**Rack-mount RF power generator, 13.56 MHz**

**Who needs it**
- Builders of plasma etch and deposition tools. Their racks have half-width bays free, which full-width generators don't fit.

**What it must do**
- Deliver 3 kW into 50 ohm, day and night, with harmonics at least 30 dB below the carrier.
- Lose its power, without software, when the RF connection at its rear is opened, when it overheats or when the tool's stop loop opens.
- Keep an 80 mm test finger off the RF contact when no plug is fitted.
- Keep a dripping water joint away from the mains entry.
- Let electronic modules be exchanged without opening the internal water circuit.

**What it fits**
- Bay: 225 mm between posts, 3U (133.35 mm) high, with side rails that carry the weight. M6 holes 248 mm apart across and 88.9 mm in height; front at most 270 mm wide.
- At most 700 mm from post face to rearmost point, plugs not counted.
- Other units stand above, below and beside it: air only at the rear. Ambient 10 to 40 C.
- Mains: 208 V three-phase, 20 A circuit.
- Water: 7.5 L/min, 5 to 35 C, 4.1 bar, 15 bar proof. Two 3/8 NPT female ports that take 30 N·m from one spanner.
- RF: 7-16 jack. Control: 25- and 9-pin D-sub, two BNC.
- EMC: CISPR 11, industrial.

**Handling**
- At most 25 kg. Two front handles, 200 N pull each, 30 mm of room for gloved fingers.

**Business**
- 500 a year; factory cost at most USD 5,000.
- We are an RF power firm with our own assembly and test. Suppliers cover machining, castings, mouldings, extrusions, sheet metal, tube and wire forming, magnetics, circuit boards, plating and painting.

---

**What 3 kW asks of a half-width bay**

I size the power stages for 3.5 kW, so that losses and calibration still leave 3 kW at the jack. Into 50 ohm that is 418 V and 8.4 A. At about 69% efficiency the amplifiers draw 58 V x 90 A = 5.2 kW and turn 1.6 kW into heat. The DC supply adds about 0.3 kW.

Air can't carry that. With a 15 K rise, 1.9 kW needs 1900 / (1.2 x 1005 x 0.015) = 105 L/s through the rear panel alone. Water takes it with a 3.6 K rise at 7.5 L/min. Air only has to cool coils and capacitors, about 100 W, which warms 10 L/s by 8 K; the flow through the shield is to be measured.

**One plate, two storeys**

With everything on one side of a cold plate, the RF chain (358 mm) and the supplies (384 mm) would stand end to end: 742 mm, already past the 700 mm limit. So the plate lies at half height. The RF chain is on top, and the DC supply and mains parts hang below. Heights add up to 48 + 16 + 48 = 112 mm inside a 130 mm body.

The plate is also the chassis: frame, rear panel and covers all fix to it or to each other. It is 6061 aluminium, about 3.3 kg. In copper it would weigh 11 kg and take the unit from about 20 to 28 kg, so copper spreads the heat only under the transistors.

**Two transistors, four turns**

One 2 kW LDMOS device can't give 3 kW; two at 1.8 kW can. Each works push-pull into a transformer with a one-turn primary and a four-turn secondary, so it sees 50 / 16 = 3.1 ohm. From 58 V the drains can swing 82 V rms between them, which allows 2.1 kW. Three turns would give 5.6 ohm and only 1.2 kW.

A combiner sums both amplifiers. Three coils with capacitors then filter harmonics. The coils are 4 mm silvered copper wire, 7.5 turns, self-supporting, with 5.9 mm between their tops and the shield lid.

Two 12 x 3 mm copper bars bring the 90 A up through a slot in the plate: 2.5 A/mm² in the full section, 5 at the terminal hole.

**From a 3 cm² flange into the water**

Each transistor puts 810 W through a 32.3 x 10.2 mm flange, or 246 W/cm². A 0.05 mm film of 3 W/mK compound there would cost 41 K. So the flange is soldered to an 88 x 150 x 8 mm copper spreader, and the compound lies under the much larger spreader. This also makes the amplifier a module that unscrews from the dry side.

For the plate I compare gun-drilled channels with a tube in a groove. Channels need plugs, and each plug is a possible leak above live parts. A single 9.53 x 0.8 mm copper tube has no joint inside the plate. Its 7.93 mm bore runs at 2.5 m/s; the next size down, 7.94 mm outside, would run at 4 m/s, and I want to stay under 3 to spare the copper. The tube makes four passes, 25 mm either side of each transistor, and is bonded in with heat-conducting epoxy.

Water at 5 C would make the plate sweat at idle, so a solenoid valve shuts the flow.

**Water on the right, mains on the left**

Both water lines leave at the right rear, the mains inlet at the left. A bent tray starts at the plate's rear edge: a pan under the joints that drains through the rear panel, and a roof over the mains entry. It also parts incoming from outgoing air. Air enters high on the rear panel, runs forward through the shield, drops through a notch in the plate and returns below to two fans.

The ports' 22 mm hexagons pass through 27 mm holes, so the rear panel comes off with the circuit shut. A 4 mm steel plate with hexagon holes, screwed outside, holds them against the hose spanner.

**Keeping RF in and fingers out**

Three aluminium walls and a lid close the amplifiers, combiner and filter against the plate, with conductive gaskets under the lid's skirts.

A steel sleeve surrounds the output plug. Its end stands 105 mm off the panel, so an 80 mm finger stops at 25 mm; the contact ends at 17.3. A spanner can't reach the plug's nut until the sleeve's flange comes off. That flange carries a key which holds a sunken switch closed. The switch, an 80 C thermostat and the tool's loop are in series with the contactor coil.

**Case, ears and handles**

Two identical covers, each a top, one side and a lip, wrap the body half a turn apart. Pan heads on top and bottom would make 130 + 2 x 2.4 = 134.8 mm, too high for 3U, so those screws are flush. The sides have room for M4 pan heads.

The handle screws clamp front panel, ear and frame in one stack, 7.5 mm thick, and leave 8.5 mm of M5 thread in the handle.

**Processes at 500 a year**

- Covers, frame, rear panel, shields, tray and bus bars are laser-cut and bent. Press tools spread over 500 units a year would eat into the USD 5,000; laser and brake need none, but ask for one bend radius per sheet, open corners and holes clear of bends.
- The front panel is sawn from an extrusion, which gives its ribs and rounded edges along the length, then milled.
- Plate and spreaders are milled; the plate's groove follows the tube and its screw holes miss it.
- Tube, handles and coils are bent.
- Bought: DC supply, 24 V supply, line filter, contactor, breaker, inlet, valve, flow sensor, water fittings, fans, connectors, transistors, ferrites and flanged resistors.

**Order of assembly**

1. Bond the tube, fit both water lines and leak-test the bare plate.
2. Add frame, ears, front panel and handles.
3. Hang the DC supply, screw on the amplifiers and join them with the bars.
4. Add mains units and tray below, driver and output boards above.
5. Fit the rear panel, port plate, control board and shield walls, and lay the harnesses.
6. Close lid and covers; fit the output guard last.

**Check against the brief**

- 3 kW continuous: to be tested. Junctions are estimated at 185 C with 35 C water, against a usual LDMOS limit of 225 C; their life at 185 C is to be worked out.
- Harmonics: to be tested; the filter is estimated at 34 dB.
- Cut-off without software: missed when the balance resistor overheats (see below). For the RF connection, the plate's thermostat and the stop loop, the series circuit provides it; to be tested, with the travel at which the switch opens.
- Test finger: met, 7.7 mm short of the contact.
- Dripping joint: tray and drain are in place; to be tested.
- Modules without opening water: met; they unscrew from the plate, and the tube stays in it.
- Width between posts: met, 222.2 of 225 mm over screw heads. Height: met, 132.5 of 133.35 mm at the ears. Front: met, 266 of 270 mm. Rack holes: met, 7 mm slots at 248 x 88.9 mm.
- Depth: met, 624 of 700 mm.
- Mass: met by estimate, about 20 of 25 kg (plate 3.3, covers 4.3, DC supply 3.4, spreaders 1.9, the rest about 7).
- Handle pull: the rod sees 200 x 103 / 4 / 98 = 53 MPa, and 304 steel yields at 205; the frame's 1.5 mm wall is to be tested. Finger room: met, 38 mm for the 30 asked.
- Mains: to be tested. 5.5 kW is 15.3 A at unity power factor, and the 24 V supply adds 0.4 A. A 20 A circuit may carry 16 A continuously, which needs a factor of at least 0.98. The DC supply's specification must ask for it, and doesn't yet.
- Water proof pressure: to be tested at the joints; valve and sensor are rated 16 bar, and the tube sees 7.4 MPa at 15 bar.
- Water supply: the pressure drop at 7.5 L/min is to be measured. Water at 5 C leaves at 8.6 C under load, so the plate can still sweat; the buyer must name the bay's dew point.
- Port torque: missed as drawn. A hexagon can turn 1.9 degrees before the plate stops it, and the line behind feels that twist. Over the 7 mm of free tube it is a shear strain of 4.77 x 0.033 / 7 = 0.022, past copper's yield, so the port plate must be changed to grip the hexagons without play, and then tested at 30 N·m.
- Port threads, RF jack and control connectors: met.
- Rear air only: met, all vents and fans are in the rear panel. Ambient 40 C and EMC: to be tested.
- Cost: not costed; the parts must be priced before release. Identical covers, sheet-metal parts without press tools, stock water fittings and a bent tube instead of drilled channels serve it.

Two misses stay open: the port plate's play, above, and the balance resistor. If one amplifier stops at full power, half of the other's 1.8 kW goes into a balance resistor rated 500 W. A larger resistor would cost board space, so a circuit with no software in it must be added to cut the power when this happens. It must be tested before release, with one amplifier switched off at full power. Still to be worked out are its trip level, below the 224 V that 500 W puts across the resistor's 100 ohm, and how long the resistor bears 900 W while the contactor opens and the DC supply runs down. The model doesn't have this circuit yet.

design.py (build123d, millimetres) builds the pieces and their assembly, and ends with product, the parts list, where each made piece names the folder of its shop programs. Its other words: bodies: what moves as one, the first standing still; joins: how the copies of a body hold; joints: a tree, each at 0 in the pose drawn; stops: copies that meet at the end of a range; followers: pushed along until they touch; order: each copy with the way it comes from, and how far; show: about six seconds of the product at work; stands: false if it is held, hung or bolted down; mounted: what a wall, door or bench holds; yearly: how many are made in a year; spec: the ratings, loads, sizes and flows of such a product; harnesses: wires and cables with their ends, holds and runs, cut to length. Part 1 of 2:

FILE: design.py
"""Half-rack RF plasma generator: 3.5 kW at 13.56 MHz, water-cooled.

A cold plate at half height is the backbone: the RF chain lies on it, the mains parts and supplies hang under it,
and two like covers wrap round it. Air enters at the top of the rear panel, runs forward through the RF shield and back under the plate
to the fans. At the rear, water keeps to the right and mains to the left. Places are measured from the middle of the front face.
"""
from math import cos, radians, tan

from build123d import *


# Case
WIDTH, HEIGHT, DEPTH, SHEET = 216, 130, 525, 1.5
SIDE, TOP = WIDTH / 2, HEIGHT / 2
REAR = DEPTH - SHEET  # inside of the rear panel
SEAM, SEAM_GAP, JOGGLE = 93, 6.5, 15
TABS, TAB_EDGE = ((50, 430), (476, 505)), 72
SEAM_ROW = [(-79, y) for y in (75, 175, 275, 375, 488)]
FRONT_ROW_Y, REAR_ROW_Y = 36, 516
FRONT_ROW, REAR_ROW = ([(x, y) for x in (-68, 7, 82)] for y in (FRONT_ROW_Y, REAR_ROW_Y))
MID_SCREW, CORNER_SCREWS = [(245, 0)], [(REAR_ROW_Y, -36), (REAR_ROW_Y, 36)]  # right side and floor repeat left side and top
FLANGE_EDGE = 7  # from a screw to the edge of its flange
CLEAR = {3: 3.4, 4: 4.5, 5: 5.5}
CLINCH = {3: 4.2, 4: 5.4}
TAPPED = {3: (2.5, 8, 10), 4: (3.3, 10, 12.5), 5: (4.2, 12, 15)}  # core, depth of thread, depth drilled
FLUSH_HEAD = 5  # small-head M3, whose countersink leaves half the sheet

# Front
PANEL_T, PANEL_R, PANEL_RIB, EAR_T = 3, 1.5, 4.5, 3
EAR_HEIGHT, EAR_WIDTH, EAR_CHAMFER = 132.5, 25, 2.5  # EIA-310, 3U
MID = EAR_HEIGHT / 2
SLOT, SLOT_X, SLOT_PITCH = (10, 7), 16, 88.9
TONGUE = (28, 120)
FRAME_Y = PANEL_T + EAR_T
HANDLE_D, HANDLE_X, HANDLE_PITCH, HANDLE_OUT, HANDLE_R = 10, 91.5, 103, 43, 15
SLANT = 28
OVERLAY, FILM = (120, 127), 0.25
TAG, TAG_Z = (34, 6), -48
LEDS = [(-15.3 + z * tan(radians(SLANT)), z) for z in (25.3 - 5.7 * i for i in range(6))]
SERVICE, SERVICE_SLOT = (35, 12), (4, 9)  # USB Micro-B, upright

# Cold plate and water path
PLATE_FRONT, PLATE_REAR, DECK = FRAME_Y + SHEET, 433.5, 8  # DECK: half its thickness
AIR_NOTCH, BUS_SLOT, LOOM_HOLE, BOND = (110, 30), (35, 9), (10, 424.5), (-88, 412)
FRAME_SCREWS, TIE_RODS = (-73, -62, 62, 73), (-97.5, 97.5)
TUBE_D, TUBE_WALL, TUBE_R, TUBE_Z = 9.53, 0.8, 25, -2  # 3/8 inch copper tube
GROOVE_D, GROOVE_Z = 10, -2.2
TUBE_FRONT, TUBE_TURN, TUBE_CROSS, TUBE_END = 100, 320, 375, 454
WATER_OUT, WATER_X, WATER_IN = TUBE_R, 2 * TUBE_R, 3 * TUBE_R
NPT_D, NPT_PITCH, NOSE, MAKE_UP, RELIEF, WATER_BORE = 17.1, 1.411, 13, 9, (14.5, 3), 8  # 3/8 NPT
ADAPTER_HEX, ADAPTER_BODY, UNION_NUT, SOCKET = 17.5, 6.5, (16, 12), 13.5
VALVE_LENGTH = 50
VALVE_Y = TUBE_END + ADAPTER_BODY + NOSE - MAKE_UP + VALVE_LENGTH / 2
PORT_Y = VALVE_Y + VALVE_LENGTH / 2 + NOSE - MAKE_UP
PORT_HEX, PORT_LENGTH, PORT_TAP = 22, 24, 14
PORT_PLATE, PORT_PLATE_PITCH = (108, 34, 4), 2 * (TIE_RODS[1] - WATER_X)
TRAY_STEP, TRAY_Z, SHELF_Z, TRAY_SCREWS, SPOUT = 5, -17.5, -6, (-55, 55), (10, 9)

# Under the plate
BASE_T, MAINS_X, POLE_PITCH, POLE_Z = 3, -35, 10, -26
UNITS = {  # middle, body, base, screws; the supplies give their heat to the plate through thermal compound
    "DC supply": ((0, 148), (170, 200, 48), (204, 200), [(x, y) for x in (-96, 96) for y in (-85, 10, 70)]),
    "Contactor": ((MAINS_X, 305), (45, 42, 47), (70, 42), [(-30, 0), (30, 0)]),
    "Line filter": ((MAINS_X, 394), (70, 54, 45), (70, 76), [(-30, 32), (30, -32)]),
    "Auxiliary supply": ((65, 375), (55, 76, 32), (60, 100), [(-25, -44), (25, 44)]),
}
BUS_W, BUS_T, BUS_X, BUS_Y = 12, 3, 8, 253.5
BUS_WASHER, TERMINAL_WASHER = (9, 4.3, 1), (11, 5.3, 1.2)  # DIN 6796, pressed flat

# RF chain
BOARD_T, AMP_T, PAD_T = 1.6, 0.8, 0.5
BOARD_TOP = DECK + PAD_T + BOARD_T  # of driver and output board
DRIVER, DRIVER_Y, BOARD_SCREW_X = (180, 38), 61.5, 86
DRIVER_HOLES = [(x, y) for x in (-BOARD_SCREW_X, 0, BOARD_SCREW_X) for y in (-14.5, 14.5)]
AMP_X, AMP_Y = 50, 138  # the middle of each transistor
AMP_FRONT, AMP_BOARD, SPREADER = -40, (70, 135), (88, 150, 8)
AMP_HOLES = [(x, y) for x in (-29.5, 29.5) for y in (-35.5, -22, 90.5)]
SPREADER_HOLES = [(x, y) for x in (-39, 39) for y in (-25, 5, 65)]
FLANGE, SEAT, SEAT_R, SEAT_DEPTH = (32.3, 10.2, 1.7), (36.6, 10.6), 2.2, 1.3  # SOT539B, earless
LEAD, LEAD_PITCH = (11.7, 17), 13.7
PLUS_Y, MINUS_Y, TERMINAL = 87, 103, (9, 8)
CORE, CORE_X, CORE_Y, CORE_Z = (26, 12.8, 28.6), 13.5, 42, 15  # output transformer, 1 : 4 turns
PRIMARY, LUG, LUG_T, LUG_GAP = (12.5, 0.75, 34), (22, 8, 26), 1, 30  # room for the ferrite's scatter: bore 0.25, length 0.8
SECONDARY_D, SECONDARY_R = 7, 7
STRAP, STRAP_ARCH, STRAP_LIFT, STRAP_FOOT, STRAP_FEET = (66, 12.4), 31, 4, (6, 7), (-22.5, 30)  # feed choke; feet on drain and rail
CHOKE_Z, CHOKE_FILM = 16.5, 0.125
THERMOSTAT = (0, AMP_Y)
OUTPUT, OUTPUT_Y, COUPLER_Y = (186, 126), 337, 58
OUTPUT_HOLES = [(-44, -25), (0, -25), (44, -25), (-30, 22), (59, 46), (-BOARD_SCREW_X, COUPLER_Y), (BOARD_SCREW_X, COUPLER_Y)]
COIL_R, COIL_WIRE, COIL_PITCH, COIL_TURNS, COIL_LEG, COIL_Z = 15, 4, 5.6, 7.5, 24.5, 22  # 0.72 uH in the shield at 13.56 MHz; 12 W at 10 A
COILS = [(-71, -35, 0), (71, -35, 0), (-64, 14, 90), (0, 17, 0), (64, 24, 90)]  # two combine, three filter
COIL_FEET, LEG_POCKET = [(s * COIL_R, s * COIL_PITCH * COIL_TURNS / 2) for s in (-1, 1)], (12, 3)
LOADS = {  # place and turn, flange, pitch of screws, pitch of tabs
    "Balance resistor": ((0, -49.5, 0), (38, 20), 30, 12), "Harmonic load": ((32, 8, -90), (25, 10), 18.5, 6),
}
RF_TERMINALS = [(-43, -55), (-29, -55), (43, -55), (29, -55), (-43, 39), (-57, 39)]  # line and ground: two inputs, the output
SHIELD_T, SHIELD_W, SHIELD_H, WALLS, WALL_SCREWS = 1, 189, 47, (83, 259, 402), (-62, 62)
WALL_SLOT, WALL_SLOT_PITCH = (32, 6), 8
GASKET, SKIRT_Z, AIR_SEAL_Y, AIR_SEAL_T = (3, 3), 2, 335, 10
AMP_TRIMMER, COUPLER_TRIMMERS = (18, -27), [(-12, COUPLER_Y), (12, COUPLER_Y)]
GROMMET_D, GROMMET_BORE, GROMMET_XS, GROMMET_Z = 14, 11, (-AMP_X, 0, AMP_X), 21
FAN, FAN_PITCH, VENT_D, VENT_PITCH = (40, 28), 32, 5, 6.6
CHANNEL_X, TIES, FRONT_TIE = 102, (65, 172, 279, 386), (-66, 18)
LOOM_X, LOOM_TIES = 14, (300, 370)

# Boards at the ends, and the rear panel
STATUS, STATUS_AT, STATUS_POST = (80, 54), (8, 11), 6
STATUS_HOLES = [(STATUS_AT[0] + x, STATUS_AT[1] + z) for x in (-35, 35) for z in (-22, 22)]
CONTROL, CONTROL_X, CONTROL_POST = (154, 100), -17, 30
CONTROL_Y, CONTROL_TOP = REAR - CONTROL[1] / 2, DECK + CONTROL_POST + BOARD_T
CONTROL_HOLES = [(-62, -45), (62, -45)]
DSUBS, DSUB_Z = {"User port": (-66, 47), "Serial port": (-16, 25)}, 6.3  # place and jack screws of D-sub 25 and 9
BNCS, BNC_Z, BNC_D = (19, 43), 7.5, 12.7  # BNC, IEC 61169-8
INLET, INLET_PITCH, BREAKER, BREAKER_PITCH = (-79, -44), 34, (-27, -33), (38, 42)
EARTH, REAR_FANS = (-90, -24), [(28, -38.5), (72, -38.5)]
JACK, JACK_PITCH = (-39, 15), 24.7  # 7-16, IEC 61169-4
SWITCH, SWITCH_PITCH, SWITCH_POST = (-80, 18), 18, 10
GUARD, GUARD_T, GUARD_PITCH, GUARD_KEY, GUARD_LIFT = (68, 47), 2, 58, 4, 35
SLEEVE, SLEEVE_WALL, SLEEVE_LENGTH = 45, 2, 103

UP, DOWN, FRONT, BACK, LEFT, RIGHT = (0, 0, 0), (0, 180, 0), (90, 0, 0), (-90, 0, 0), (0, -90, 0), (0, 90, 0)
ON = (Align.CENTER, Align.CENTER, Align.MIN)
CUT = Mode.SUBTRACT


# Patterns
def level(points, z=0, way=UP):
    return [Location((x, y, z), way) for x, y in points]


def upright(points, y=0, way=FRONT):
    return [Location((x, y, z), way) for x, z in points]


def top_and_bottom(points):
    return level(points, TOP) + level([(-x, y) for x, y in points], -TOP, DOWN)


def both_sides(points, x=SIDE):
    return [Location((s * x, y, z), way) for s, way in ((-1, LEFT), (1, RIGHT)) for y, z in points]


def grid(dx, dy, about=(0, 0)):
    """The corners of a rectangle, or the ends of a line."""
    return sorted({(about[0] + i * dx / 2, about[1] + k * dy / 2) for i in (-1, 1) for k in (-1, 1)})


def within(outer, inner):
    return [a * b for a in outer for b in inner]


def behind(places, depth):
    return within(places, [Location((0, 0, -depth), DOWN)])


def vents(x0, x1, z0, rows):
    """Staggered rows of holes."""
    points = [(x1 - (i + k % 2 / 2) * VENT_PITCH, z0 + k * VENT_PITCH * cos(radians(30))) for i in range(20) for k in rows]
    return [(x, z) for x, z in points if x >= x0]


def turned(x, y, turn):
    return Location((x, y, 0), (0, 0, turn))


def on_output(places, z):
    return within([Pos(0, OUTPUT_Y, z)], places)


def plan(places):
    return [(place.position.X, place.position.Y) for place in places]


HANDLE_HOLES = grid(2 * HANDLE_X, HANDLE_PITCH)
PORTS = [(WATER_OUT, TUBE_Z), (WATER_IN, TUBE_Z)]
PORT_SCREWS = grid(PORT_PLATE_PITCH, 0, (WATER_X, 0))
JACK_SCREWS = [p for x, pitch in DSUBS.values() for p in grid(pitch, 0, (x, CONTROL_TOP + DSUB_Z))]
SWITCH_SCREWS = grid(0, SWITCH_PITCH, SWITCH)
SYNC = [(x, CONTROL_TOP + BNC_Z) for x in BNCS]
DRIVER_TAPS = [(x, DRIVER_Y + y) for x, y in DRIVER_HOLES]
OUTPUT_TAPS = [(x, OUTPUT_Y + y) for x, y in OUTPUT_HOLES]
CONTROL_TAPS = [(CONTROL_X + x, CONTROL_Y + y) for x, y in CONTROL_HOLES]
LOAD_TAPS = plan(on_output([turned(*place) * end for place, _, pitch, _ in LOADS.values() for end in level(grid(pitch, 0))], 0))
COIL_PLACES = [turned(*place) for place in COILS]
COIL_LEGS = within(COIL_PLACES, level(COIL_FEET))
WALL_TAPS = [(x, y + FLANGE_EDGE) for y in WALLS for x in WALL_SCREWS]
LID_HOLES = [(x, y - FLANGE_EDGE) for y in WALLS for x in WALL_SCREWS]
TRIMMER_HOLES = grid(2 * AMP_X, 0, (AMP_TRIMMER[0], AMP_Y + AMP_TRIMMER[1])) + [(x, OUTPUT_Y + y) for x, y in COUPLER_TRIMMERS]
DECK_TAPS = DRIVER_TAPS + WALL_TAPS + LOAD_TAPS + OUTPUT_TAPS + CONTROL_TAPS + [THERMOSTAT]
SPREADER_TAPS = [(s * AMP_X + x, AMP_Y + y) for s in (-1, 1) for x, y in SPREADER_HOLES]
UNIT_TAPS = [(u + x, v + y) for (u, v), _, _, screws in UNITS.values() for x, y in screws]
EDGE_TAPS = (both_sides(MID_SCREW, SIDE - SHEET) + upright([(x, 0) for x in FRAME_SCREWS], PLATE_FRONT)
             + upright([(x, 0) for x in TIE_RODS + TRAY_SCREWS], PLATE_REAR, BACK))


# Features
def holes(places, d, depth=4):
    with Locations(*places):
        Hole(d / 2, depth)


def tapped(places, d):
    core, thread, drilled = TAPPED[d]
    with Locations(*places):
        CounterBoreHole(core / 2, d / 2, thread, drilled)


def block(size, *places, mode=Mode.ADD):
    with Locations(*places or [Pos()]):
        Box(*size, align=ON, mode=mode)


def rod(d, z0, z1, *places, mode=Mode.ADD):
    with Locations(*places or [Pos()]), Locations((0, 0, z0)):
        Cylinder(d / 2, z1 - z0, align=ON, mode=mode)


def hexagon(flats, z0, z1, mode=Mode.ADD):
    with BuildSketch(Plane.XY.offset(z0)) as section:
        RegularPolygon(flats / 2, 6, major_radius=False)
    extrude(section.sketch, z1 - z0, mode=mode)


def window(size, radius, *places, depth=4):
    with BuildSketch(*places) as opening:
        RectangleRounded(*size, radius)
    extrude(opening.sketch, depth, both=True, mode=CUT)


def folded(plane, points, t, width):
    """A strip of sheet along its middle line, bent to an inside radius of one thickness."""
    with BuildSketch(plane) as section:
        with BuildLine():
            FilletPolyline(*points, radius=1.5 * t)
        trace(line_width=t)
    extrude(section.sketch, width / 2, both=True)


def across(y0, y1):
    return Plane.XZ.offset(-(y0 + y1) / 2)


def laminate(size, screws, middle=(0, 0), t=BOARD_T):
    with BuildSketch() as outline:
        with Locations(middle):
            RectangleRounded(*size, 2)
    extrude(outline.sketch, t)
    holes(screws, CLEAR[3])


# The case
def make_cover():
    """Top, one side and a lip; the second copy lies half a turn round."""
    x, z, knee, front = SIDE - SHEET / 2, TOP - SHEET / 2, SEAM - 0.5, FRAME_Y + 0.2
    with BuildPart() as cover:
        folded(across(front, DEPTH), [(-SEAM + 0.6, z), (x, z), (x, -z), (SEAM, -z)], SHEET, DEPTH - front)
        for y0, y1 in TABS:
            joggle = [(SEAM, -z), (knee, -z), (knee - SHEET / tan(radians(JOGGLE)), SHEET - z), (TAB_EDGE, SHEET - z)]
            folded(across(y0, y1), joggle, SHEET, y1 - y0)
            block((2 * SEAM_GAP, y1 - y0 + 1, SHEET), (-SEAM, (y0 + y1) / 2, TOP - SHEET), mode=CUT)
        with Locations(*level(SEAM_ROW + FRONT_ROW + REAR_ROW, TOP)):
            CounterSinkHole(CLEAR[3] / 2, FLUSH_HEAD / 2, SHEET, 90)
        holes(level([(-u, v) for u, v in SEAM_ROW], -TOP), CLINCH[3])
        holes([Location((SIDE, *p), RIGHT) for p in MID_SCREW + CORNER_SCREWS], CLEAR[4])
    return cover.part


def pan(depth):
    """An end wall on y = 0 with four flanges that lie inside the covers."""
    x, z, y = SIDE - 1.5 * SHEET, TOP - 1.5 * SHEET, SHEET / 2 if depth > 0 else -SHEET / 2
    folded(Plane.XY, [(-x, depth), (-x, y), (x, y), (x, depth)], SHEET, HEIGHT - 8 * SHEET)
    folded(Plane.YZ, [(depth, -z), (y, -z), (y, z), (depth, z)], SHEET, WIDTH - 8 * SHEET)


def make_front_frame():
    with BuildPart() as frame:
        pan(FRONT_ROW_Y + FLANGE_EDGE - FRAME_Y)
        holes(within([Pos(Y=-FRAME_Y)], top_and_bottom(FRONT_ROW)), CLINCH[3])
        holes(upright(HANDLE_HOLES), CLEAR[5])
        holes(upright([(x, 0) for x in FRAME_SCREWS]), CLEAR[4])
        window((STATUS[0] + 4, STATUS[1] + 4), 3, *upright([STATUS_AT]))
        window((16, 2 * DECK + 2), 2, *upright(grid(WIDTH, 0)), depth=50)  # the cold plate passes the side flanges
    return frame.part


def make_rear_panel():
    intake = vents(-99, -88, 20, range(3)) + vents(-2.5, 97, 20, range(3)) + vents(56, 97, 20, range(3, 7))
    with BuildPart() as panel:
        pan(REAR_ROW_Y - FLANGE_EDGE - DEPTH)
        holes(within([Pos(Y=-DEPTH)], top_and_bottom(REAR_ROW)) + upright(grid(JACK_PITCH, JACK_PITCH, JACK)), CLINCH[3])
        holes(within([Pos(Y=-DEPTH)], both_sides(CORNER_SCREWS)) + upright(grid(GUARD_PITCH, 0, JACK) + PORT_SCREWS[:1]), CLINCH[4])
        holes(upright([p for fan in REAR_FANS for p in grid(FAN_PITCH, FAN_PITCH, fan)] + SWITCH_SCREWS), CLEAR[3])
        holes(upright(grid(*BREAKER_PITCH, BREAKER) + grid(INLET_PITCH, 0, INLET)), CLEAR[3])
        for points, d in ((intake, VENT_D), (PORTS, PORT_HEX + 5), ([(x, 0) for x in TIE_RODS], CLEAR[4]), (SYNC, BNC_D + 0.5),
                          ([JACK], 17), ([EARTH], 5)):
            holes(upright(points), d)
        with BuildSketch(*upright(REAR_FANS)):  # fan guards: two rings of slots between four spokes
            for radius, mode in ((19, Mode.ADD), (15, CUT), (13.5, Mode.ADD), (9.5, CUT)):
                Circle(radius, mode=mode)
            with PolarLocations(0, 2, angular_range=180):
                Rectangle(FAN[0], 2, mode=CUT)
        extrude(amount=SHEET, mode=CUT)
        window((3 * GUARD_T, GUARD_KEY + 2.5), 1, *upright([SWITCH]))
        window((SPOUT[0] + 2, 5), 0.8, *upright([(WATER_X, TRAY_Z + 1.5)]))
        window((22, 22), 2, *upright([INLET]))
        window((14, 24), 2, *upright([BREAKER]))
        for x, pitch in DSUBS.values():
            for size, radius in (((pitch - 4.5, 11.4), 2), ((pitch + 3.2, 3.2), 1.5)):  # rear-mount cut-out, IEC 60807-3
                window(size, radius, *upright([(x, CONTROL_TOP + DSUB_Z)]))
    return panel.part


def make_front_panel():
    """An extruded strip; the ears' tongues lie between the ribs on its back."""
    with BuildPart() as panel:
        block((WIDTH, HEIGHT, FRAME_Y), (0, 0, -EAR_T))
        fillet(panel.edges().filter_by(Axis.X).group_by(Axis.Z)[-1], PANEL_R)
        block((WIDTH, HEIGHT - 2 * PANEL_RIB, EAR_T), (0, 0, -EAR_T), mode=CUT)
        holes(HANDLE_HOLES, CLEAR[5])
        holes(STATUS_HOLES + LEDS, CLINCH[3])
        window(SERVICE_SLOT, 1.6, Pos(*SERVICE))
    return panel.part


def make_ear():
    """The handle screws clamp its tongue between front panel and frame, where the paint is masked for earth."""
    with BuildPart() as ear:
        with BuildSketch() as outline:
            Rectangle(EAR_WIDTH, EAR_HEIGHT, align=(Align.MIN, Align.CENTER))
            chamfer(outline.vertices(), EAR_CHAMFER)
            Rectangle(*TONGUE, align=(Align.MAX, Align.CENTER))
            with Locations(*grid(0, SLOT_PITCH, (SLOT_X, 0))):
                SlotOverall(*SLOT, mode=CUT)
        extrude(amount=EAR_T)
        holes(grid(0, HANDLE_PITCH, (HANDLE_X - SIDE, 0)), CLEAR[5])
    return ear.part


def make_handle():
    y = HANDLE_PITCH / 2
    with BuildPart() as handle:
        with BuildLine(Plane.YZ):
            FilletPolyline((-y, 0), (-y, HANDLE_OUT), (y, HANDLE_OUT), (y, 0), radius=HANDLE_R)
        with BuildSketch(Pos(Y=-y)):
            Circle(HANDLE_D / 2)
        sweep()
        tapped(level(grid(0, HANDLE_PITCH), 0, DOWN), 5)
    return handle.part


def make_overlay():
    w, h = OVERLAY[0] / 2, OVERLAY[1] / 2
    lean = h * tan(radians(SLANT))
    with BuildPart() as overlay:
        with BuildSketch() as outline:
            Polygon((-w - lean, -h), (w - lean, -h), (w + lean, h), (lean - w, h), align=None)
            corners = outline.vertices().sort_by(Axis.X)
            for corner, radius in zip(corners, (3, 12, 1, 1)):
                fillet(outline.vertices().sort_by_distance(corner)[0], radius)
        extrude(amount=FILM)
        holes(LEDS, 3.4)
        holes(HANDLE_HOLES, HANDLE_D + 0.6)
        window((3.4, 8.4), 1, Pos(*SERVICE))
    return overlay.part


def make_model_tag():
    with BuildPart() as tag:
        with BuildSketch():
            SlotOverall(*TAG)
        extrude(amount=FILM)
    return tag.part


def make_output_cover():
    """The flange of the output sleeve. Its bent key reaches through a slot in the panel to the sunken interlock plunger."""
    x, y, t = SWITCH[0] - JACK[0], JACK[1] - SWITCH[1], GUARD_T / 2
    with BuildPart() as cover:
        with BuildSketch():
            RectangleRounded(*GUARD, 3)
        extrude(amount=GUARD_T)
        folded(across(y, y), [(-GUARD[0] / 2, t), (x, t), (x, -SWITCH_POST)], GUARD_T, GUARD_KEY)
        window((38, 38), 1, Pos())  # passes the corners of the plug's nut
        holes(grid(GUARD_PITCH, 0), CLEAR[4])
    return cover.part


def make_output_sleeve():
    """Slides over a straight 7-16 plug with a 32 mm nut. With no plug, an 80 mm test finger ends 7 short of the centre contact."""
    with BuildPart() as sleeve:
        with BuildSketch():
            RectangleRounded(SLEEVE, SLEEVE, 2 * SLEEVE_WALL)
            offset(amount=-SLEEVE_WALL, mode=CUT)
        extrude(amount=SLEEVE_LENGTH)
    return sleeve.part


# Cooling
def water_path(z):
    """Four passes, two under each amplifier; the last crosses under the output board, away from the mains."""
    with BuildLine(Plane.XY.offset(z)) as path:
        Line((WATER_IN, TUBE_END), (WATER_IN, TUBE_FRONT))
        for s in (-1, 1):
            CenterArc((s * 2 * TUBE_R, TUBE_FRONT), TUBE_R, 180, 180)
            Line((s * TUBE_R, TUBE_FRONT), (s * TUBE_R, TUBE_TURN))
        CenterArc((0, TUBE_TURN), TUBE_R, 0, 180)
        FilletPolyline((-WATER_IN, TUBE_FRONT), (-WATER_IN, TUBE_CROSS), (WATER_OUT, TUBE_CROSS), (WATER_OUT, TUBE_END), radius=TUBE_R)
    return path.wire()


def make_cold_plate():
    with BuildPart() as plate:
        block((WIDTH - 2 * SHEET, PLATE_REAR - PLATE_FRONT, 2 * DECK), (0, (PLATE_FRONT + PLATE_REAR) / 2, -DECK))
        window((AIR_NOTCH[0], 2 * AIR_NOTCH[1]), 10, Pos(Y=PLATE_FRONT), depth=DECK)
        window(BUS_SLOT, 3.5, Pos(Y=BUS_Y), depth=DECK)
        with BuildSketch(Plane.XZ.offset(-TUBE_END)):
            with Locations((WATER_IN, GROOVE_Z - DECK / 2)):
                SlotCenterToCenter(DECK, GROOVE_D, rotation=90)
        sweep(path=water_path(GROOVE_Z), mode=CUT)
        holes([LOOM_HOLE], GROMMET_D, DECK)
        holes(on_output(COIL_LEGS, DECK), *LEG_POCKET)
        tapped(level(DECK_TAPS, DECK), 3)
        tapped(level(SPREADER_TAPS, DECK) + level(UNIT_TAPS + [BOND], -DECK, DOWN) + EDGE_TAPS, 4)
    return plate.part


def make_water_tube():
    with BuildPart() as tube:
        with BuildSketch(*upright([(WATER_IN, 0)], TUBE_END)):
            Circle(TUBE_D / 2)
            Circle(TUBE_D / 2 - TUBE_WALL, mode=CUT)
        sweep(path=water_path(0))
    return tube.part


def pipe_nose(place):
    """3/8 NPT male thread behind its relief. Pipe threads are drawn without their taper"""
    rod(RELIEF[0], 0, RELIEF[1], place)
    rod(NPT_D, RELIEF[1], NOSE, place)


def make_tube_adapter():
    """A compression connector: with its nut undone, valve or sensor turns freely and comes off the tube. Drawn as one"""
    with BuildPart() as adapter:
        hexagon(UNION_NUT[0], -SOCKET, UNION_NUT[1] - SOCKET)
        rod(RELIEF[0], -SOCKET, 0)
        hexagon(ADAPTER_HEX, 0, ADAPTER_BODY)
        pipe_nose(Pos(Z=ADAPTER_BODY))
        rod(WATER_BORE, 0, ADAPTER_BODY + NOSE, mode=CUT)
        rod(TUBE_D, -SOCKET, 0, mode=CUT)
    return adapter.part


def make_water_port():
    """A stock adapter, 3/8 NPT to ASME B1.20.1, female outside. Its hexagon passes freely through the rear panel."""
    with BuildPart() as port:
        hexagon(PORT_HEX, 0, PORT_LENGTH)
        pipe_nose(Rot(*DOWN))
        chamfer(port.edges().sort_by(Axis.Z)[0], 1)
        rod(WATER_BORE, -NOSE, PORT_LENGTH, mode=CUT)
        holes([Pos(Z=PORT_LENGTH)], NPT_D, PORT_TAP)
    return port.part


def make_port_plate():
    """Holds both ports' hexagons as a spanner would, so that the torque of a hose fitting goes into the panel."""
    with BuildPart() as plate:
        with BuildSketch():
            RectangleRounded(*PORT_PLATE[:2], 4)
            with Locations(*grid(WATER_IN - WATER_OUT, 0)):
                RegularPolygon(PORT_HEX / 2 + 0.2, 6, major_radius=False, mode=CUT)
        extrude(amount=PORT_PLATE[2])
        holes(grid(PORT_PLATE_PITCH, 0, (0, TUBE_Z)), CLEAR[5])
        window((SPOUT[0] + 4, 12), 2, Pos(Y=PORT_PLATE[1] / 2))
    return plate.part


def make_drip_tray():
    """A pan under the water joints that drains through the rear panel, and a roof over the mains entry. It also parts
    incoming from outgoing air. The pan's corners and rear edge take a bead of silicone."""
    t, left, right, rear = SHIELD_T, SHEET + 0.5 - SIDE, SIDE - 2 * SHEET - 1, REAR - PLATE_REAR - 0.5
    with BuildPart() as tray:
        section = [(left, SHELF_Z), (TRAY_STEP, SHELF_Z), (TRAY_STEP, TRAY_Z), (right, TRAY_Z), (right, -DECK)]
        folded(across(2 * t, rear), section, t, rear - 2 * t)
        for x0, x1, z, top in ((TIE_RODS[0] + 6, TRAY_STEP - 3, SHELF_Z, 5), (TRAY_STEP + 3, right - 3, TRAY_Z, -DECK)):
            folded(Plane.YZ.offset((x0 + x1) / 2), [(t / 2, top), (t / 2, z), (rear, z)], t, x1 - x0)
        block((14, t, DECK + 5), (TRAY_SCREWS[1], t / 2, -DECK))
        block((*SPOUT, t), (WATER_X, rear + SPOUT[1] / 2, TRAY_Z - t / 2))
        block((4, 31, t), (left, rear, SHELF_Z - t / 2), mode=CUT)  # round the panel's flange
        holes(upright([(x, 0) for x in TRAY_SCREWS]), CLEAR[4])
    return tray.part


# RF chain
def make_spreader():
    """Board and transistor are sweat-soldered to it in one heat; it lies on the plate in thermal compound."""
    with BuildPart() as spreader:
        block(SPREADER, (0, AMP_FRONT + SPREADER[1] / 2, -SPREADER[2]))
        window(SEAT, SEAT_R, Pos(), depth=SEAT_DEPTH)
        holes(SPREADER_HOLES, CLEAR[4], SPREADER[2])
        holes(AMP_HOLES, 3, SPREADER[2])
        holes([(0, MINUS_Y)], 4, SPREADER[2])
    return spreader.part


def make_amplifier_board():
    with BuildPart() as board:
        laminate(AMP_BOARD, AMP_HOLES, (0, AMP_FRONT + AMP_BOARD[1] / 2), AMP_T)
        window(SEAT, SEAT_R, Pos())
    return board.part


def make_primary_tube():
    with BuildPart() as tube:
        Cylinder(PRIMARY[0] / 2, PRIMARY[2])
        Hole(PRIMARY[0] / 2 - PRIMARY[1])
    return tube.part


def make_primary_lug():
    with BuildPart() as lug:
        folded(Plane.YZ, [(LUG_T / 2, LUG[2]), (LUG_T / 2, LUG_T / 2), (LUG[1], LUG_T / 2)], LUG_T, LUG[0])
        holes(upright([(0, CORE_Z)]), PRIMARY[0] + 0.15)
    return lug.part


def make_secondary_winding():
    """Four turns of PTFE wire through both primary tubes, drawn as one ring"""
    with BuildPart() as winding:
        with BuildSketch(mode=Mode.PRIVATE) as eye:
            RectangleRounded(2 * CORE_X, PRIMARY[2] + 2 * SECONDARY_R, SECONDARY_R)
        with BuildSketch(*upright([(CORE_X, 0)])):
            Circle(SECONDARY_D / 2)
        sweep(path=eye.wire())
    return winding.part


def arch(margin=0):
    """The outline of the feed choke: a bar through its core, and a wing down each end."""
    with Locations((0, STRAP_LIFT - margin)):
        Rectangle(STRAP[0] + 2 * margin, CHOKE_Z + STRAP[1] / 2 - STRAP_LIFT + 2 * margin, align=ON[1:])
        Rectangle(STRAP_ARCH - 2 * margin, CHOKE_Z - STRAP[1] / 2 - STRAP_LIFT, align=ON[1:], mode=CUT)


def make_choke_strap():
    """Two lie face to face in one core, and feed the drains from opposite ends: a bifilar turn. Their direct currents cancel,
    and they short the even harmonics through about 5 nH."""
    t = LUG_T / 2
    with BuildPart() as strap:
        with BuildSketch(Plane.XZ):
            arch()
        extrude(amount=-LUG_T)
        for x in STRAP_FEET:
            folded(Plane.YZ.offset(x), [(t, STRAP_LIFT), (t, t), (STRAP_FOOT[1], t)], LUG_T, STRAP_FOOT[0])
    return strap.part


def make_choke_film():
    with BuildPart() as film:
        with BuildSketch():
            arch(0.15)
        extrude(amount=CHOKE_FILM)
    return film.part


def bus_bar(x, y, z):
    """Rises from the supply's terminal through the plate, to a cross arm that lies on both amplifiers."""
    reach = AMP_Y + y - BUS_Y
    with BuildPart() as bar:
        folded(Plane.YZ, [(0, POLE_Z - DECK - 8), (0, z + BUS_T / 2), (reach - BUS_W, z + BUS_T / 2)], BUS_T, WIDTH)
        with BuildSketch():
            with Locations((0, reach)):
                RectangleRounded(2 * AMP_X + 14, BUS_W, 3)
            with Locations((x, 0)):
                Rectangle(BUS_W, -2 * reach)
        extrude(amount=TOP, both=True, mode=Mode.INTERSECT)
        holes(level(grid(2 * AMP_X, 0, (0, reach)), z), 5)
        holes(upright([(x, POLE_Z - DECK)]), 6)
    return bar.part


MINUS_Z = DECK + SPREADER[2]
PLUS_Z = MINUS_Z + AMP_T + TERMINAL[1]


def make_plus_bar():
    return bus_bar(-BUS_X, PLUS_Y, PLUS_Z)


def make_minus_bar():
    return bus_bar(BUS_X, MINUS_Y, MINUS_Z)


def make_driver_board():
    with BuildPart() as board:
        laminate(DRIVER, DRIVER_HOLES)
    return board.part


def make_thermal_pad():
    with BuildPart() as pad:
        laminate(DRIVER, DRIVER_HOLES, t=PAD_T)
    return pad.part


def output_sheet(t, leg_hole):
    """The resistors stand on the cold plate in its windows, with their screws and tabs open from above."""
    with BuildPart() as sheet:
        laminate(OUTPUT, OUTPUT_HOLES, t=t)
        holes(COIL_LEGS, leg_hole)
        for place, (length, width), _, _ in LOADS.values():
            window((length + 1.6, width + 1), 1, turned(*place))
    return sheet.part


def make_output_board():
    return output_sheet(BOARD_T, COIL_WIRE + 0.3)


def make_output_pad():
    return output_sheet(PAD_T, 2 * COIL_WIRE)


def make_filter_coil():
    length = COIL_PITCH * COIL_TURNS
    with BuildPart() as coil:
        with BuildLine():
            turns = Helix(COIL_PITCH, length, COIL_R, center=(0, 0, -length / 2))
        with BuildSketch(Plane(turns @ 0, z_dir=(0, 1, 0))):
            Circle(COIL_WIRE / 2)
        sweep(is_frenet=True)
        extrude(coil.faces().sort_by(SortBy.AREA)[:2], COIL_LEG, dir=(0, -1, 0))
    return coil.part


def make_shield_wall():
    t, flange = SHIELD_T / 2, 2 * FLANGE_EDGE
    slots = [(AMP_X * (i - 1.5) + WALL_SLOT_PITCH * (k - 1.5), SHIELD_H / 2) for i in range(4) for k in range(4)]
    access = [-BOARD_SCREW_X, 0, BOARD_SCREW_X, *[x for x, _ in COUPLER_TRIMMERS]]  # to the screws and trimmers under the top flange
    with BuildPart() as wall:
        folded(Plane.YZ, [(flange, t), (0, t), (0, SHIELD_H - t), (-flange, SHIELD_H - t)], SHIELD_T, SHIELD_W)
        holes([(x, FLANGE_EDGE) for x in WALL_SCREWS], CLEAR[3])
        holes([(x, -FLANGE_EDGE, SHIELD_H) for x in WALL_SCREWS], CLINCH[3])
        holes([(x, -FLANGE_EDGE, SHIELD_H) for x in access], 6)
        window(WALL_SLOT[::-1], 2, *upright(slots))
        holes(upright([(x, GROMMET_Z - DECK) for x in GROMMET_XS]), GROMMET_D)
    return wall.part


SKIRT_X = SHIELD_W / 2 + SHIELD_T


def make_shield_lid():
    """Its skirts press a third into the conductive gaskets on the plate."""
    z, y0, y1 = SHIELD_H + SHIELD_T / 2, WALLS[0] - 2 * FLANGE_EDGE, WALLS[-1] + 2
    with BuildPart() as lid:
        folded(across(y0, y1), [(-SKIRT_X, SKIRT_Z), (-SKIRT_X, z), (SKIRT_X, z), (SKIRT_X, SKIRT_Z)], SHIELD_T, y1 - y0)
        holes(level(LID_HOLES, z), 4)
        holes(level(TRIMMER_HOLES, z), 5)
    return lid.part


def make_air_seal():
    """Foam between lid and covers, so that the air goes through the shield; the looms pass under its legs."""
    foot = DECK + 12
    with BuildPart() as seal:
        with BuildSketch(), Locations((0, foot)):
            Rectangle(WIDTH - 2 * SHEET, TOP - SHEET - foot, align=ON[1:])
            Rectangle(2 * SKIRT_X + SHIELD_T, DECK + SHIELD_H + SHIELD_T - foot, align=ON[1:], mode=CUT)
        extrude(amount=AIR_SEAL_T)
    return seal.part


def make_control_board():
    with BuildPart() as board:
        laminate(CONTROL, CONTROL_HOLES)
        holes([(x - CONTROL_X, CONTROL[1] / 2 - 9.1) for x, _ in JACK_SCREWS], 3.2)  # the sockets' locking legs
        holes([p for x in BNCS for p in grid(10.2, 0, (x - CONTROL_X, CONTROL[1] / 2 - 7.6))], 2)
    return board.part


def make_status_board():
    with BuildPart() as board:
        laminate(STATUS, STATUS_HOLES, STATUS_AT)
        holes([p for led in LEDS for p in grid(2.54, 0, led)], 0.9)
    return board.part


# Bought units
def make_unit(name):
    """A cased unit that hangs by its base. Its insulating terminal blocks are drawn as one with the case"""
    (x, _), (w, l, h), base, screws = UNITS[name]
    with BuildPart() as unit:
        block((*base, BASE_T), (0, 0, -BASE_T))
        block((w, l, h), (0, 0, -h))
        holes(screws, CLEAR[4])
        if name == "DC supply":  # all its terminals face the rear
            block((32, 8, 12), (MAINS_X - x, l / 2, POLE_Z - 6))
            block((BUS_W, 8, 12), *level(grid(2 * BUS_X, 0, (0, l / 2)), POLE_Z - 6))
            holes(upright(grid(2 * BUS_X, 0, (0, POLE_Z)), l / 2), 5, 11)
        else:
            block((32, l + 8, 12), (0, 0, POLE_Z - 6))
    return unit.part


def make_water_unit(head):
    """An in-line body with 3/8 NPT ends, and its coil or pickup at one side. The inside is an open bore"""
    with BuildPart() as unit:
        Box(26, 26, VALVE_LENGTH)
        rod(14, 13, 15, Rot(*LEFT))
        block(head, Location((-15, 0, 0), LEFT))
        holes([Pos()], WATER_BORE, VALVE_LENGTH)
        holes([Pos(Z=s * VALVE_LENGTH / 2) for s in (-1, 1)], NPT_D, 12)
    return unit.part


def make_transistor():
    with BuildPart() as transistor:
        block(FLANGE)
        block((31.2, 9.4, 4.5))
        block((*LEAD, 0.15), *level(grid(LEAD_PITCH, 0), SEAT_DEPTH + AMP_T))
    return transistor.part


def make_choke_core():
    with BuildPart() as half:
        Cylinder(CORE[0] / 2, CORE[2])
        Hole(CORE[1] / 2)
        split(bisect_by=Plane.ZX)
    return half.part


def make_flanged_resistor(name):
    _, (length, width), screws, tabs = LOADS[name]
    with BuildPart() as resistor:
        block((length, width, 2))
        block((screws - 8, width, 4))
        block((3, 4.5, 0.15), *level(grid(tabs, 0, (0, width / 2 + 2)), PAD_T + BOARD_T))
        holes(grid(screws, 0), CLEAR[3])
    return resistor.part


def make_thermostat():
    with BuildPart() as thermostat:
        block((10.2, 20, 1.5), (0, -6.5))
        block((10.2, 12.5, 4.5), (0, -10.25))
        holes([Pos()], 3.6)
    return thermostat.part


def make_fan_frame():
    with BuildPart() as frame:
        block((FAN[0], *FAN))
        fillet(frame.edges().filter_by(Axis.Z), 3)
        rod(FAN[0] - 2, 0, FAN[1], mode=CUT)
        block((FAN[0] - 1, 2, 2), Pos(), Rot(Z=90))
        rod(20, 0, 2)
        rod(8, 2, 20)
        holes(grid(FAN_PITCH, FAN_PITCH), 3.5, FAN[1])
    return frame.part


def make_fan_rotor():
    with BuildPart() as rotor:
        with Locations((0, 0, 16)), PolarLocations(13, 7):
            Box(9, 12, 0.8, rotation=(50, 0, 0))
        rod(20, 3, FAN[1] - 1)
        rod(8.1, 3, 20, mode=CUT)
    return rotor.part


def make_breaker():
    with BuildPart() as breaker:
        block((57, 51, 47), (0, 0, -47))
        block((10.2, 18, 12), (0, 0, -12), mode=CUT)
        holes(grid(*BREAKER_PITCH), 3, 8)
    return breaker.part


def make_breaker_handle():
    with BuildPart() as handle:
        Cylinder(6, 10, rotation=RIGHT)
        block((10, 5, 22), Rot(X=-25))
    return handle.part


def make_mains_inlet():
    """Heavy-duty bulkhead inlet at the rear left edge. Housing, insulating insert and locking lever are one piece"""
    with BuildPart() as inlet:
        block((44, 30, 22))
        block((21, 21, 14), (0, 0, -14))
        block((38, 24, 14), (0, 0, 8), mode=CUT)
        rod(3, 8, 20, *grid(10, 10))
        rod(5, -25, 25, Location((0, -3, 12), RIGHT))
        folded(Plane.XY.offset(15), [(-24.5, 1), (-24.5, -16), (24.5, -16), (24.5, 1)], 1, 17)
        holes(grid(INLET_PITCH, 0), 3, 7)
    return inlet.part


def make_rf_jack():
    with BuildPart() as jack:
        block((32, 32, 4))
        rod(16, -10, 0)
        rod(26, 4, 9)
        rod(29, 9, 21)
        rod(22.5, 12.8, 21, mode=CUT)
        rod(18.5, 12.8, 19.2)
        rod(16, 10, 21, mode=CUT)
        rod(7, 10, 17.3)
        rod(5, 10, 21, mode=CUT)
        holes(grid(JACK_PITCH, JACK_PITCH), 3.6, 5)
    return jack.part


def make_dsub(name):
    pitch = DSUBS[name][1]
    with BuildPart() as socket:
        block((pitch + 6, 2 * DSUB_Z, 12.4), (0, 0, -12.4))
        with BuildSketch() as shell:
            Trapezoid(pitch - 8, 7.9, 80)
            fillet(shell.vertices(), 2)
        extrude(amount=6)
        holes(grid(pitch, 0), 2.85, 6)
    return socket.part


def make_bnc():
    with BuildPart() as jack:
        block((14.7, 2 * BNC_Z, 15), (0, 0, -15))
        rod(BNC_D, 0, 8.7)
        rod(9.6, 8.7, 20.6)
        rod(2, -5.5, 5.5, Location((0, 0, 16.5), RIGHT))
        rod(8.3, 12, 21, mode=CUT)
    return jack.part


def make_switch():
    with BuildPart() as switch:
        block((12, 26, 22), (0, 0, -22))
        holes([Pos()], 5.1, 13)
        holes(grid(0, SWITCH_PITCH), 3, 7)
    return switch.part


def make_plunger():
    with BuildPart() as plunger:
        rod(5, -12, SHEET)
    return plunger.part


def make_service_socket():
    with BuildPart() as socket:
        block((2.9, 7.8, STATUS_POST))
        block((1.9, 6.9, STATUS_POST), (0, 0, 1.5), mode=CUT)
    return socket.part


def make_led():
    with BuildPart() as led:
        rod(3, 0, 5.2)
        fillet(led.edges().sort_by(Axis.Z)[-1], 1.4)
        rod(3.8, 0, 1)
        block((0.5, 0.5, 4), *level(grid(2.54, 0), -4))
    return led.part


def make_grommet():
    with BuildPart() as grommet:
        rod(GROMMET_D, -2, 2)
        rod(GROMMET_D + 3, SHIELD_T / 2, 2, Pos(), Rot(*DOWN))
        Hole(GROMMET_BORE / 2)
    return grommet.part


def make_loom_bush():
    with BuildPart() as bush:
        rod(GROMMET_D - 0.1, -2 * DECK, 0)
        rod(GROMMET_D + 2, 0, 1.5)
        Hole(GROMMET_BORE / 2)
    return bush.part


def make_shield_gasket():
    with BuildPart() as gasket:
        block((GASKET[0], WALLS[-1] - WALLS[0], GASKET[1]))
    return gasket.part


def make_tie_mount():
    with BuildPart() as mount:
        block((8, 14, 4))
        block((8, 4, 1.5), (0, 0, 1), mode=CUT)
    return mount.part


# Standard parts
def make_ring(outside, bore, length):
    with BuildPart() as ring:
        rod(outside, 0, length)
        Hole(bore / 2)
    return ring.part


def make_pan_screw(d, length):
    head, high = {3: (5.6, 2.4), 4: (8, 3.1)}[d]
    with BuildPart() as screw:
        rod(head, 0, high)
        fillet(screw.edges().sort_by(Axis.Z)[-1], high / 2)
        rod(d, -length, 0)
        block((d, d / 4, high), Pos(Z=high / 2), Pos(Z=high / 2) * Rot(Z=90), mode=CUT)
    return screw.part


def make_socket_screw(d, length, head, high, dome=0.4):
    with BuildPart() as screw:
        rod(head, 0, high)
        fillet(screw.edges().sort_by(Axis.Z)[-1], dome)
        rod(d, -length, 0)
        hexagon(d - 1, high / 2, high, CUT)
    return screw.part


def make_flush_screw():
    with BuildPart() as screw:
        with BuildSketch(Plane.XZ):
            Polygon((0, -6), (1.5, -6), (1.5, 1.5 - FLUSH_HEAD / 2), (FLUSH_HEAD / 2, 0), (0, 0), align=None)
        revolve(axis=Axis.Z)
        block((2.8, 0.7, 1), Pos(Z=-1), Pos(Z=-1) * Rot(Z=90), mode=CUT)
    return screw.part


def make_clinch_nut(d, outside, high):
    with BuildPart() as nut:
        rod(outside, 0, high)
        rod(CLINCH[d], -0.9, 0)
        Hole(d / 2)
    return nut.part


def make_nut(d, flats, high):
    with BuildPart() as nut:
        hexagon(flats, 0, high)
        Hole(d / 2)
    return nut.part


def make_spacer(d, flats, length, stud, socket):
    with BuildPart() as spacer:
        hexagon(flats, 0, length)
        rod(d, -stud, 0)
        rod(d, length - socket, length, mode=CUT)
    return spacer.part


def make_stud():
    with BuildPart() as stud:
        rod(5, 0, 16)
    return stud.part


SPACERS = {  # thread, flats, length, stud, socket
    "Tie rod": (4, 8, REAR - PLATE_REAR, 8, 10), "Switch post": (3, 5.5, SWITCH_POST, 6, 6),
    "Control post": (3, 5.5, CONTROL_POST, 6, 6), "Jack screw": (2.85, 4.75, 4.8, 6, 4),
}

# Where the copies stand
AMPS = level(grid(2 * AMP_X, 0, (0, AMP_Y)), MINUS_Z)
HALVES = within(AMPS, level(grid(2 * CORE_X, 0, (0, CORE_Y)), AMP_T))
CHOKES = within(AMPS, [Pos(Z=AMP_T)])
CHOKE_SIDES = within(CHOKES, [Pos(), Rot(Z=180)])
RF_JOINTS = on_output(level(RF_TERMINALS), BOARD_TOP + TERMINAL[1])
BUS_JOINTS = within(AMPS, [Pos(0, MINUS_Y, BUS_T), Pos(0, PLUS_Y, PLUS_Z - MINUS_Z + BUS_T)])
TERMINALS = upright(grid(2 * BUS_X, 0, (0, POLE_Z - DECK)), BUS_Y + BUS_T / 2, BACK)
EARTH_JOINTS = upright([EARTH], REAR) + upright([EARTH], REAR - 5.7)  # the incoming earth has a nut of its own
STATUS_BOARD = Location((0, STATUS_POST + BOARD_T, 0), FRONT)
FANS = upright(REAR_FANS, REAR)
RF_SCREWS, GUARD_SCREWS = (upright(p, DEPTH, BACK) for p in (grid(JACK_PITCH, JACK_PITCH, JACK), grid(GUARD_PITCH, 0, JACK)))
TAG_X = OVERLAY[0] / 2 + TAG_Z * tan(radians(SLANT)) + (TAG[1] / 2 + 0.2) / cos(radians(SLANT))
PLACES = {
    "Cold plate": [Pos()],
    "Water tube": [Pos(Z=TUBE_Z)],
    "Tube adapter": upright(PORTS, TUBE_END, BACK),
    "Flow sensor": upright(PORTS[:1], VALVE_Y, (-90, 0, 90)),
    "Solenoid valve": upright(PORTS[1:], VALVE_Y, (-90, 0, 90)),
    "Water port": upright(PORTS, PORT_Y, BACK),
    "Port plate": upright([(WATER_X, TUBE_Z)], DEPTH, BACK),
    "Port plate screw": upright(PORT_SCREWS, DEPTH + PORT_PLATE[2], BACK),
    "Drip tray": [Pos(Y=PLATE_REAR)],
    "Tray screw": upright([(x, 0) for x in TRAY_SCREWS], PLATE_REAR + SHIELD_T, BACK),
    "Thermostat": level([THERMOSTAT], DECK),
    "Thermostat screw": level([THERMOSTAT], DECK + 1.5),
    **{name: level([unit[0]], -DECK) for name, unit in UNITS.items()},
    "Unit screw": level(UNIT_TAPS, -DECK - BASE_T, DOWN),
    "Spreader": AMPS,
    "Amplifier board": AMPS,
    "Amplifier screw": within(AMPS, level(AMP_HOLES, AMP_T)),
    "Power transistor": within(AMPS, [Pos(Z=-SEAT_DEPTH)]),
    "Rail terminal": within(AMPS, [Pos(0, PLUS_Y, AMP_T)]),
    "Primary tube": within(HALVES, upright([(0, CORE_Z)])),
    "Ferrite sleeve": within(HALVES, upright([(0, CORE_Z)], CORE[2] / 2)),
    "Primary lug": within(HALVES, [Rot(Z=a) * Pos(Y=LUG_GAP / 2) for a in (0, 180)]),
    "Secondary winding": within(AMPS, [Pos(0, CORE_Y, AMP_T + CORE_Z)]),
    "Choke strap": within(CHOKE_SIDES, [Pos(Y=CHOKE_FILM / 2)]),
    "Choke film": within(CHOKES, upright([(0, 0)], CHOKE_FILM / 2)),
    "Choke core": within(CHOKE_SIDES, [Location((0, 0, CHOKE_Z), RIGHT)]),
    "Spreader screw": level(SPREADER_TAPS, MINUS_Z),
    "Plus bar": [Pos(Y=BUS_Y)],
    "Minus bar": [Pos(Y=BUS_Y)],
    "Bus washer": BUS_JOINTS,
    "Bus screw": within(BUS_JOINTS, [Pos(Z=BUS_WASHER[2])]),
    "Terminal washer": TERMINALS,
    "Terminal screw": within(TERMINALS, [Pos(Z=TERMINAL_WASHER[2])]),
    "Thermal pad": [Pos(0, DRIVER_Y, DECK)],
    "Driver board": [Pos(0, DRIVER_Y, DECK + PAD_T)],
    "Driver screw": level(DRIVER_TAPS, BOARD_TOP),
    **{name: on_output([turned(*load[0])], DECK) for name, load in LOADS.items()},
    "Resistor screw": level(LOAD_TAPS, DECK + 2),
    "Output pad": [Pos(0, OUTPUT_Y, DECK)],
    "Output board": [Pos(0, OUTPUT_Y, DECK + PAD_T)],
    "Filter coil": on_output(within(COIL_PLACES, [Rot(*FRONT)]), BOARD_TOP + COIL_Z),
    "Output screw": level(OUTPUT_TAPS, BOARD_TOP),
    "RF terminal": on_output(level(RF_TERMINALS), BOARD_TOP),
    "RF terminal washer": RF_JOINTS,
    "RF terminal screw": within(RF_JOINTS, [Pos(Z=BUS_WASHER[2])]),
    "Shield wall": [Pos(0, y, DECK) for y in WALLS],
    "Grommet": [place for y in WALLS for place in upright([(x, GROMMET_Z) for x in GROMMET_XS], y)],
    "Loom bush": level([LOOM_HOLE], DECK),
    "Wall nut": level(LID_HOLES, DECK + SHIELD_H - SHIELD_T, DOWN),
    "Wall screw": level(WALL_TAPS, DECK + SHIELD_T),
    "Shield gasket": level(grid(SHIELD_W + GASKET[0], 0, (0, (WALLS[0] + WALLS[-1]) / 2)), DECK),
    "Shield lid": [Pos(Z=DECK)],
    "Air seal": upright([(0, 0)], AIR_SEAL_Y),
    "Lid screw": level(LID_HOLES, DECK + SHIELD_H + SHIELD_T),
    "Fan": FANS,
    "Fan rotor": FANS,
    "Fan screw": within(FANS, level(grid(FAN_PITCH, FAN_PITCH), -SHEET, DOWN)),
    "Fan nut": within(FANS, level(grid(FAN_PITCH, FAN_PITCH), FAN[1])),
    "Tie mount": (level([(s * CHANNEL_X, y) for s in (-1, 1) for y in TIES], DECK) + level([FRONT_TIE], DECK, (0, 0, 90))
                  + level([(LOOM_X, y) for y in LOOM_TIES], -DECK, DOWN)),
    "Control post": level(CONTROL_TAPS, DECK),
    "Control board": [Pos(CONTROL_X, CONTROL_Y, DECK + CONTROL_POST)],
    "Control screw": level(CONTROL_TAPS, CONTROL_TOP),
    **{name: upright([(x, CONTROL_TOP + DSUB_Z)], REAR, BACK) for name, (x, _) in DSUBS.items()},
    "Jack screw": upright(JACK_SCREWS, DEPTH, BACK),
    "Sync jack": upright(SYNC, REAR, BACK),
    "Sync nut": upright(SYNC, DEPTH, BACK),
    "Tie rod": upright([(x, 0) for x in TIE_RODS], PLATE_REAR, BACK),
    "Rear panel": [Pos(Y=DEPTH)],
    "Rear screw": upright([(TIE_RODS[0], 0)], DEPTH, BACK),
    "Rear nut": behind(top_and_bottom(REAR_ROW), 2 * SHEET) + behind(RF_SCREWS, SHEET),
    "Side nut": behind(both_sides(CORNER_SCREWS), 2 * SHEET) + behind(GUARD_SCREWS + upright(PORT_SCREWS[:1], DEPTH, BACK), SHEET),
    "Earth stud": upright([EARTH], DEPTH),
    "Earth washer": EARTH_JOINTS,
    "Earth nut": within(EARTH_JOINTS, [Pos(Z=1)]),
    "Bond washer": level([BOND], -DECK, DOWN),
    "Bond screw": level([BOND], -DECK - BUS_WASHER[2], DOWN),
    "Mains inlet": upright([INLET], DEPTH, BACK),
    "Inlet screw": upright(grid(INLET_PITCH, 0, INLET), REAR),
    "Breaker": upright([BREAKER], REAR, BACK),
    "Breaker handle": upright([BREAKER], REAR - 6, BACK),
    "Breaker screw": upright(grid(*BREAKER_PITCH, BREAKER), DEPTH, BACK),
    "RF jack": upright([JACK], DEPTH, BACK),
    "RF jack screw": within(RF_SCREWS, [Pos(Z=4)]),
    "Switch post": upright(SWITCH_SCREWS, REAR - SWITCH_POST, BACK),
    "Interlock switch": upright([SWITCH], REAR - SWITCH_POST, BACK),
    "Interlock plunger": upright([SWITCH], REAR - SWITCH_POST, BACK),
    "Switch screw": upright(SWITCH_SCREWS, DEPTH, BACK),
    "Output cover": upright([JACK], DEPTH, BACK),
    "Output sleeve": upright([JACK], DEPTH + GUARD_T, BACK),
    "Output cover screw": within(GUARD_SCREWS, [Pos(Z=GUARD_T)]),
    "Front frame": [Pos(Y=FRAME_Y)],
    "Frame nut": behind(top_and_bottom(FRONT_ROW), 2 * SHEET),
    "Frame screw": upright([(x, 0) for x in FRAME_SCREWS], FRAME_Y),
    "Ear": [Rot(Y=a) * Location((SIDE, FRAME_Y, 0), FRONT) for a in (180, 0)],

    "Front panel": upright([(0, 0)], PANEL_T),
    "Status standoff": upright(STATUS_HOLES, 0, BACK),
    "Status board": [STATUS_BOARD],
    "Green LED": upright(LEDS[:3], STATUS_POST - 1.4),
    "Yellow LED": upright(LEDS[3:], STATUS_POST - 1.4),
    "Service socket": upright([SERVICE], STATUS_POST),
    "Status screw": upright(STATUS_HOLES, STATUS_POST + BOARD_T, BACK),
    "Overlay": upright([(0, 0)]),
    "Model tag": upright([(TAG_X, TAG_Z)], 0, (90, 0, 90 - SLANT)),
    "Handle": upright(grid(2 * HANDLE_X, 0)),
    "Handle screw": upright(HANDLE_HOLES, PLATE_FRONT, BACK),
    "Cover": [Rot(Y=180), Pos()],
    "Seam nut": behind(top_and_bottom(SEAM_ROW), 2 * SHEET),
    "Cover screw": top_and_bottom(SEAM_ROW + FRONT_ROW + REAR_ROW),
    "Side screw": both_sides(MID_SCREW + CORNER_SCREWS),
}


def copies(name, piece):
    return [Pos(Z=MID) * place * piece for place in PLACES[name]]


if __name__ == "__main__":
    m3x6, m3x8, m4x8, m4x10 = make_pan_screw(3, 6), make_pan_screw(3, 8), make_pan_screw(4, 8), make_pan_screw(4, 10)
    m5x16, clinch3, clinch4 = make_socket_screw(5, 16, 8.5, 5), make_clinch_nut(3, 6.3, 1.5), make_clinch_nut(4, 7.9, 2)
    assembly = Compound(children=[
        *copies("Cold plate", make_cold_plate()),  # Cold plate
        *copies("Water tube", make_water_tube()),  # Water tube
        *copies("Tube adapter", make_tube_adapter()),  # Tube adapter
        *copies("Flow sensor", make_water_unit((24, 20, 8))),  # Flow sensor
        *copies("Solenoid valve", make_water_unit((30, 22, 32))),  # Solenoid valve
        *copies("Water port", make_water_port()),  # Water port
        *copies("Port plate", make_port_plate()),  # Port plate
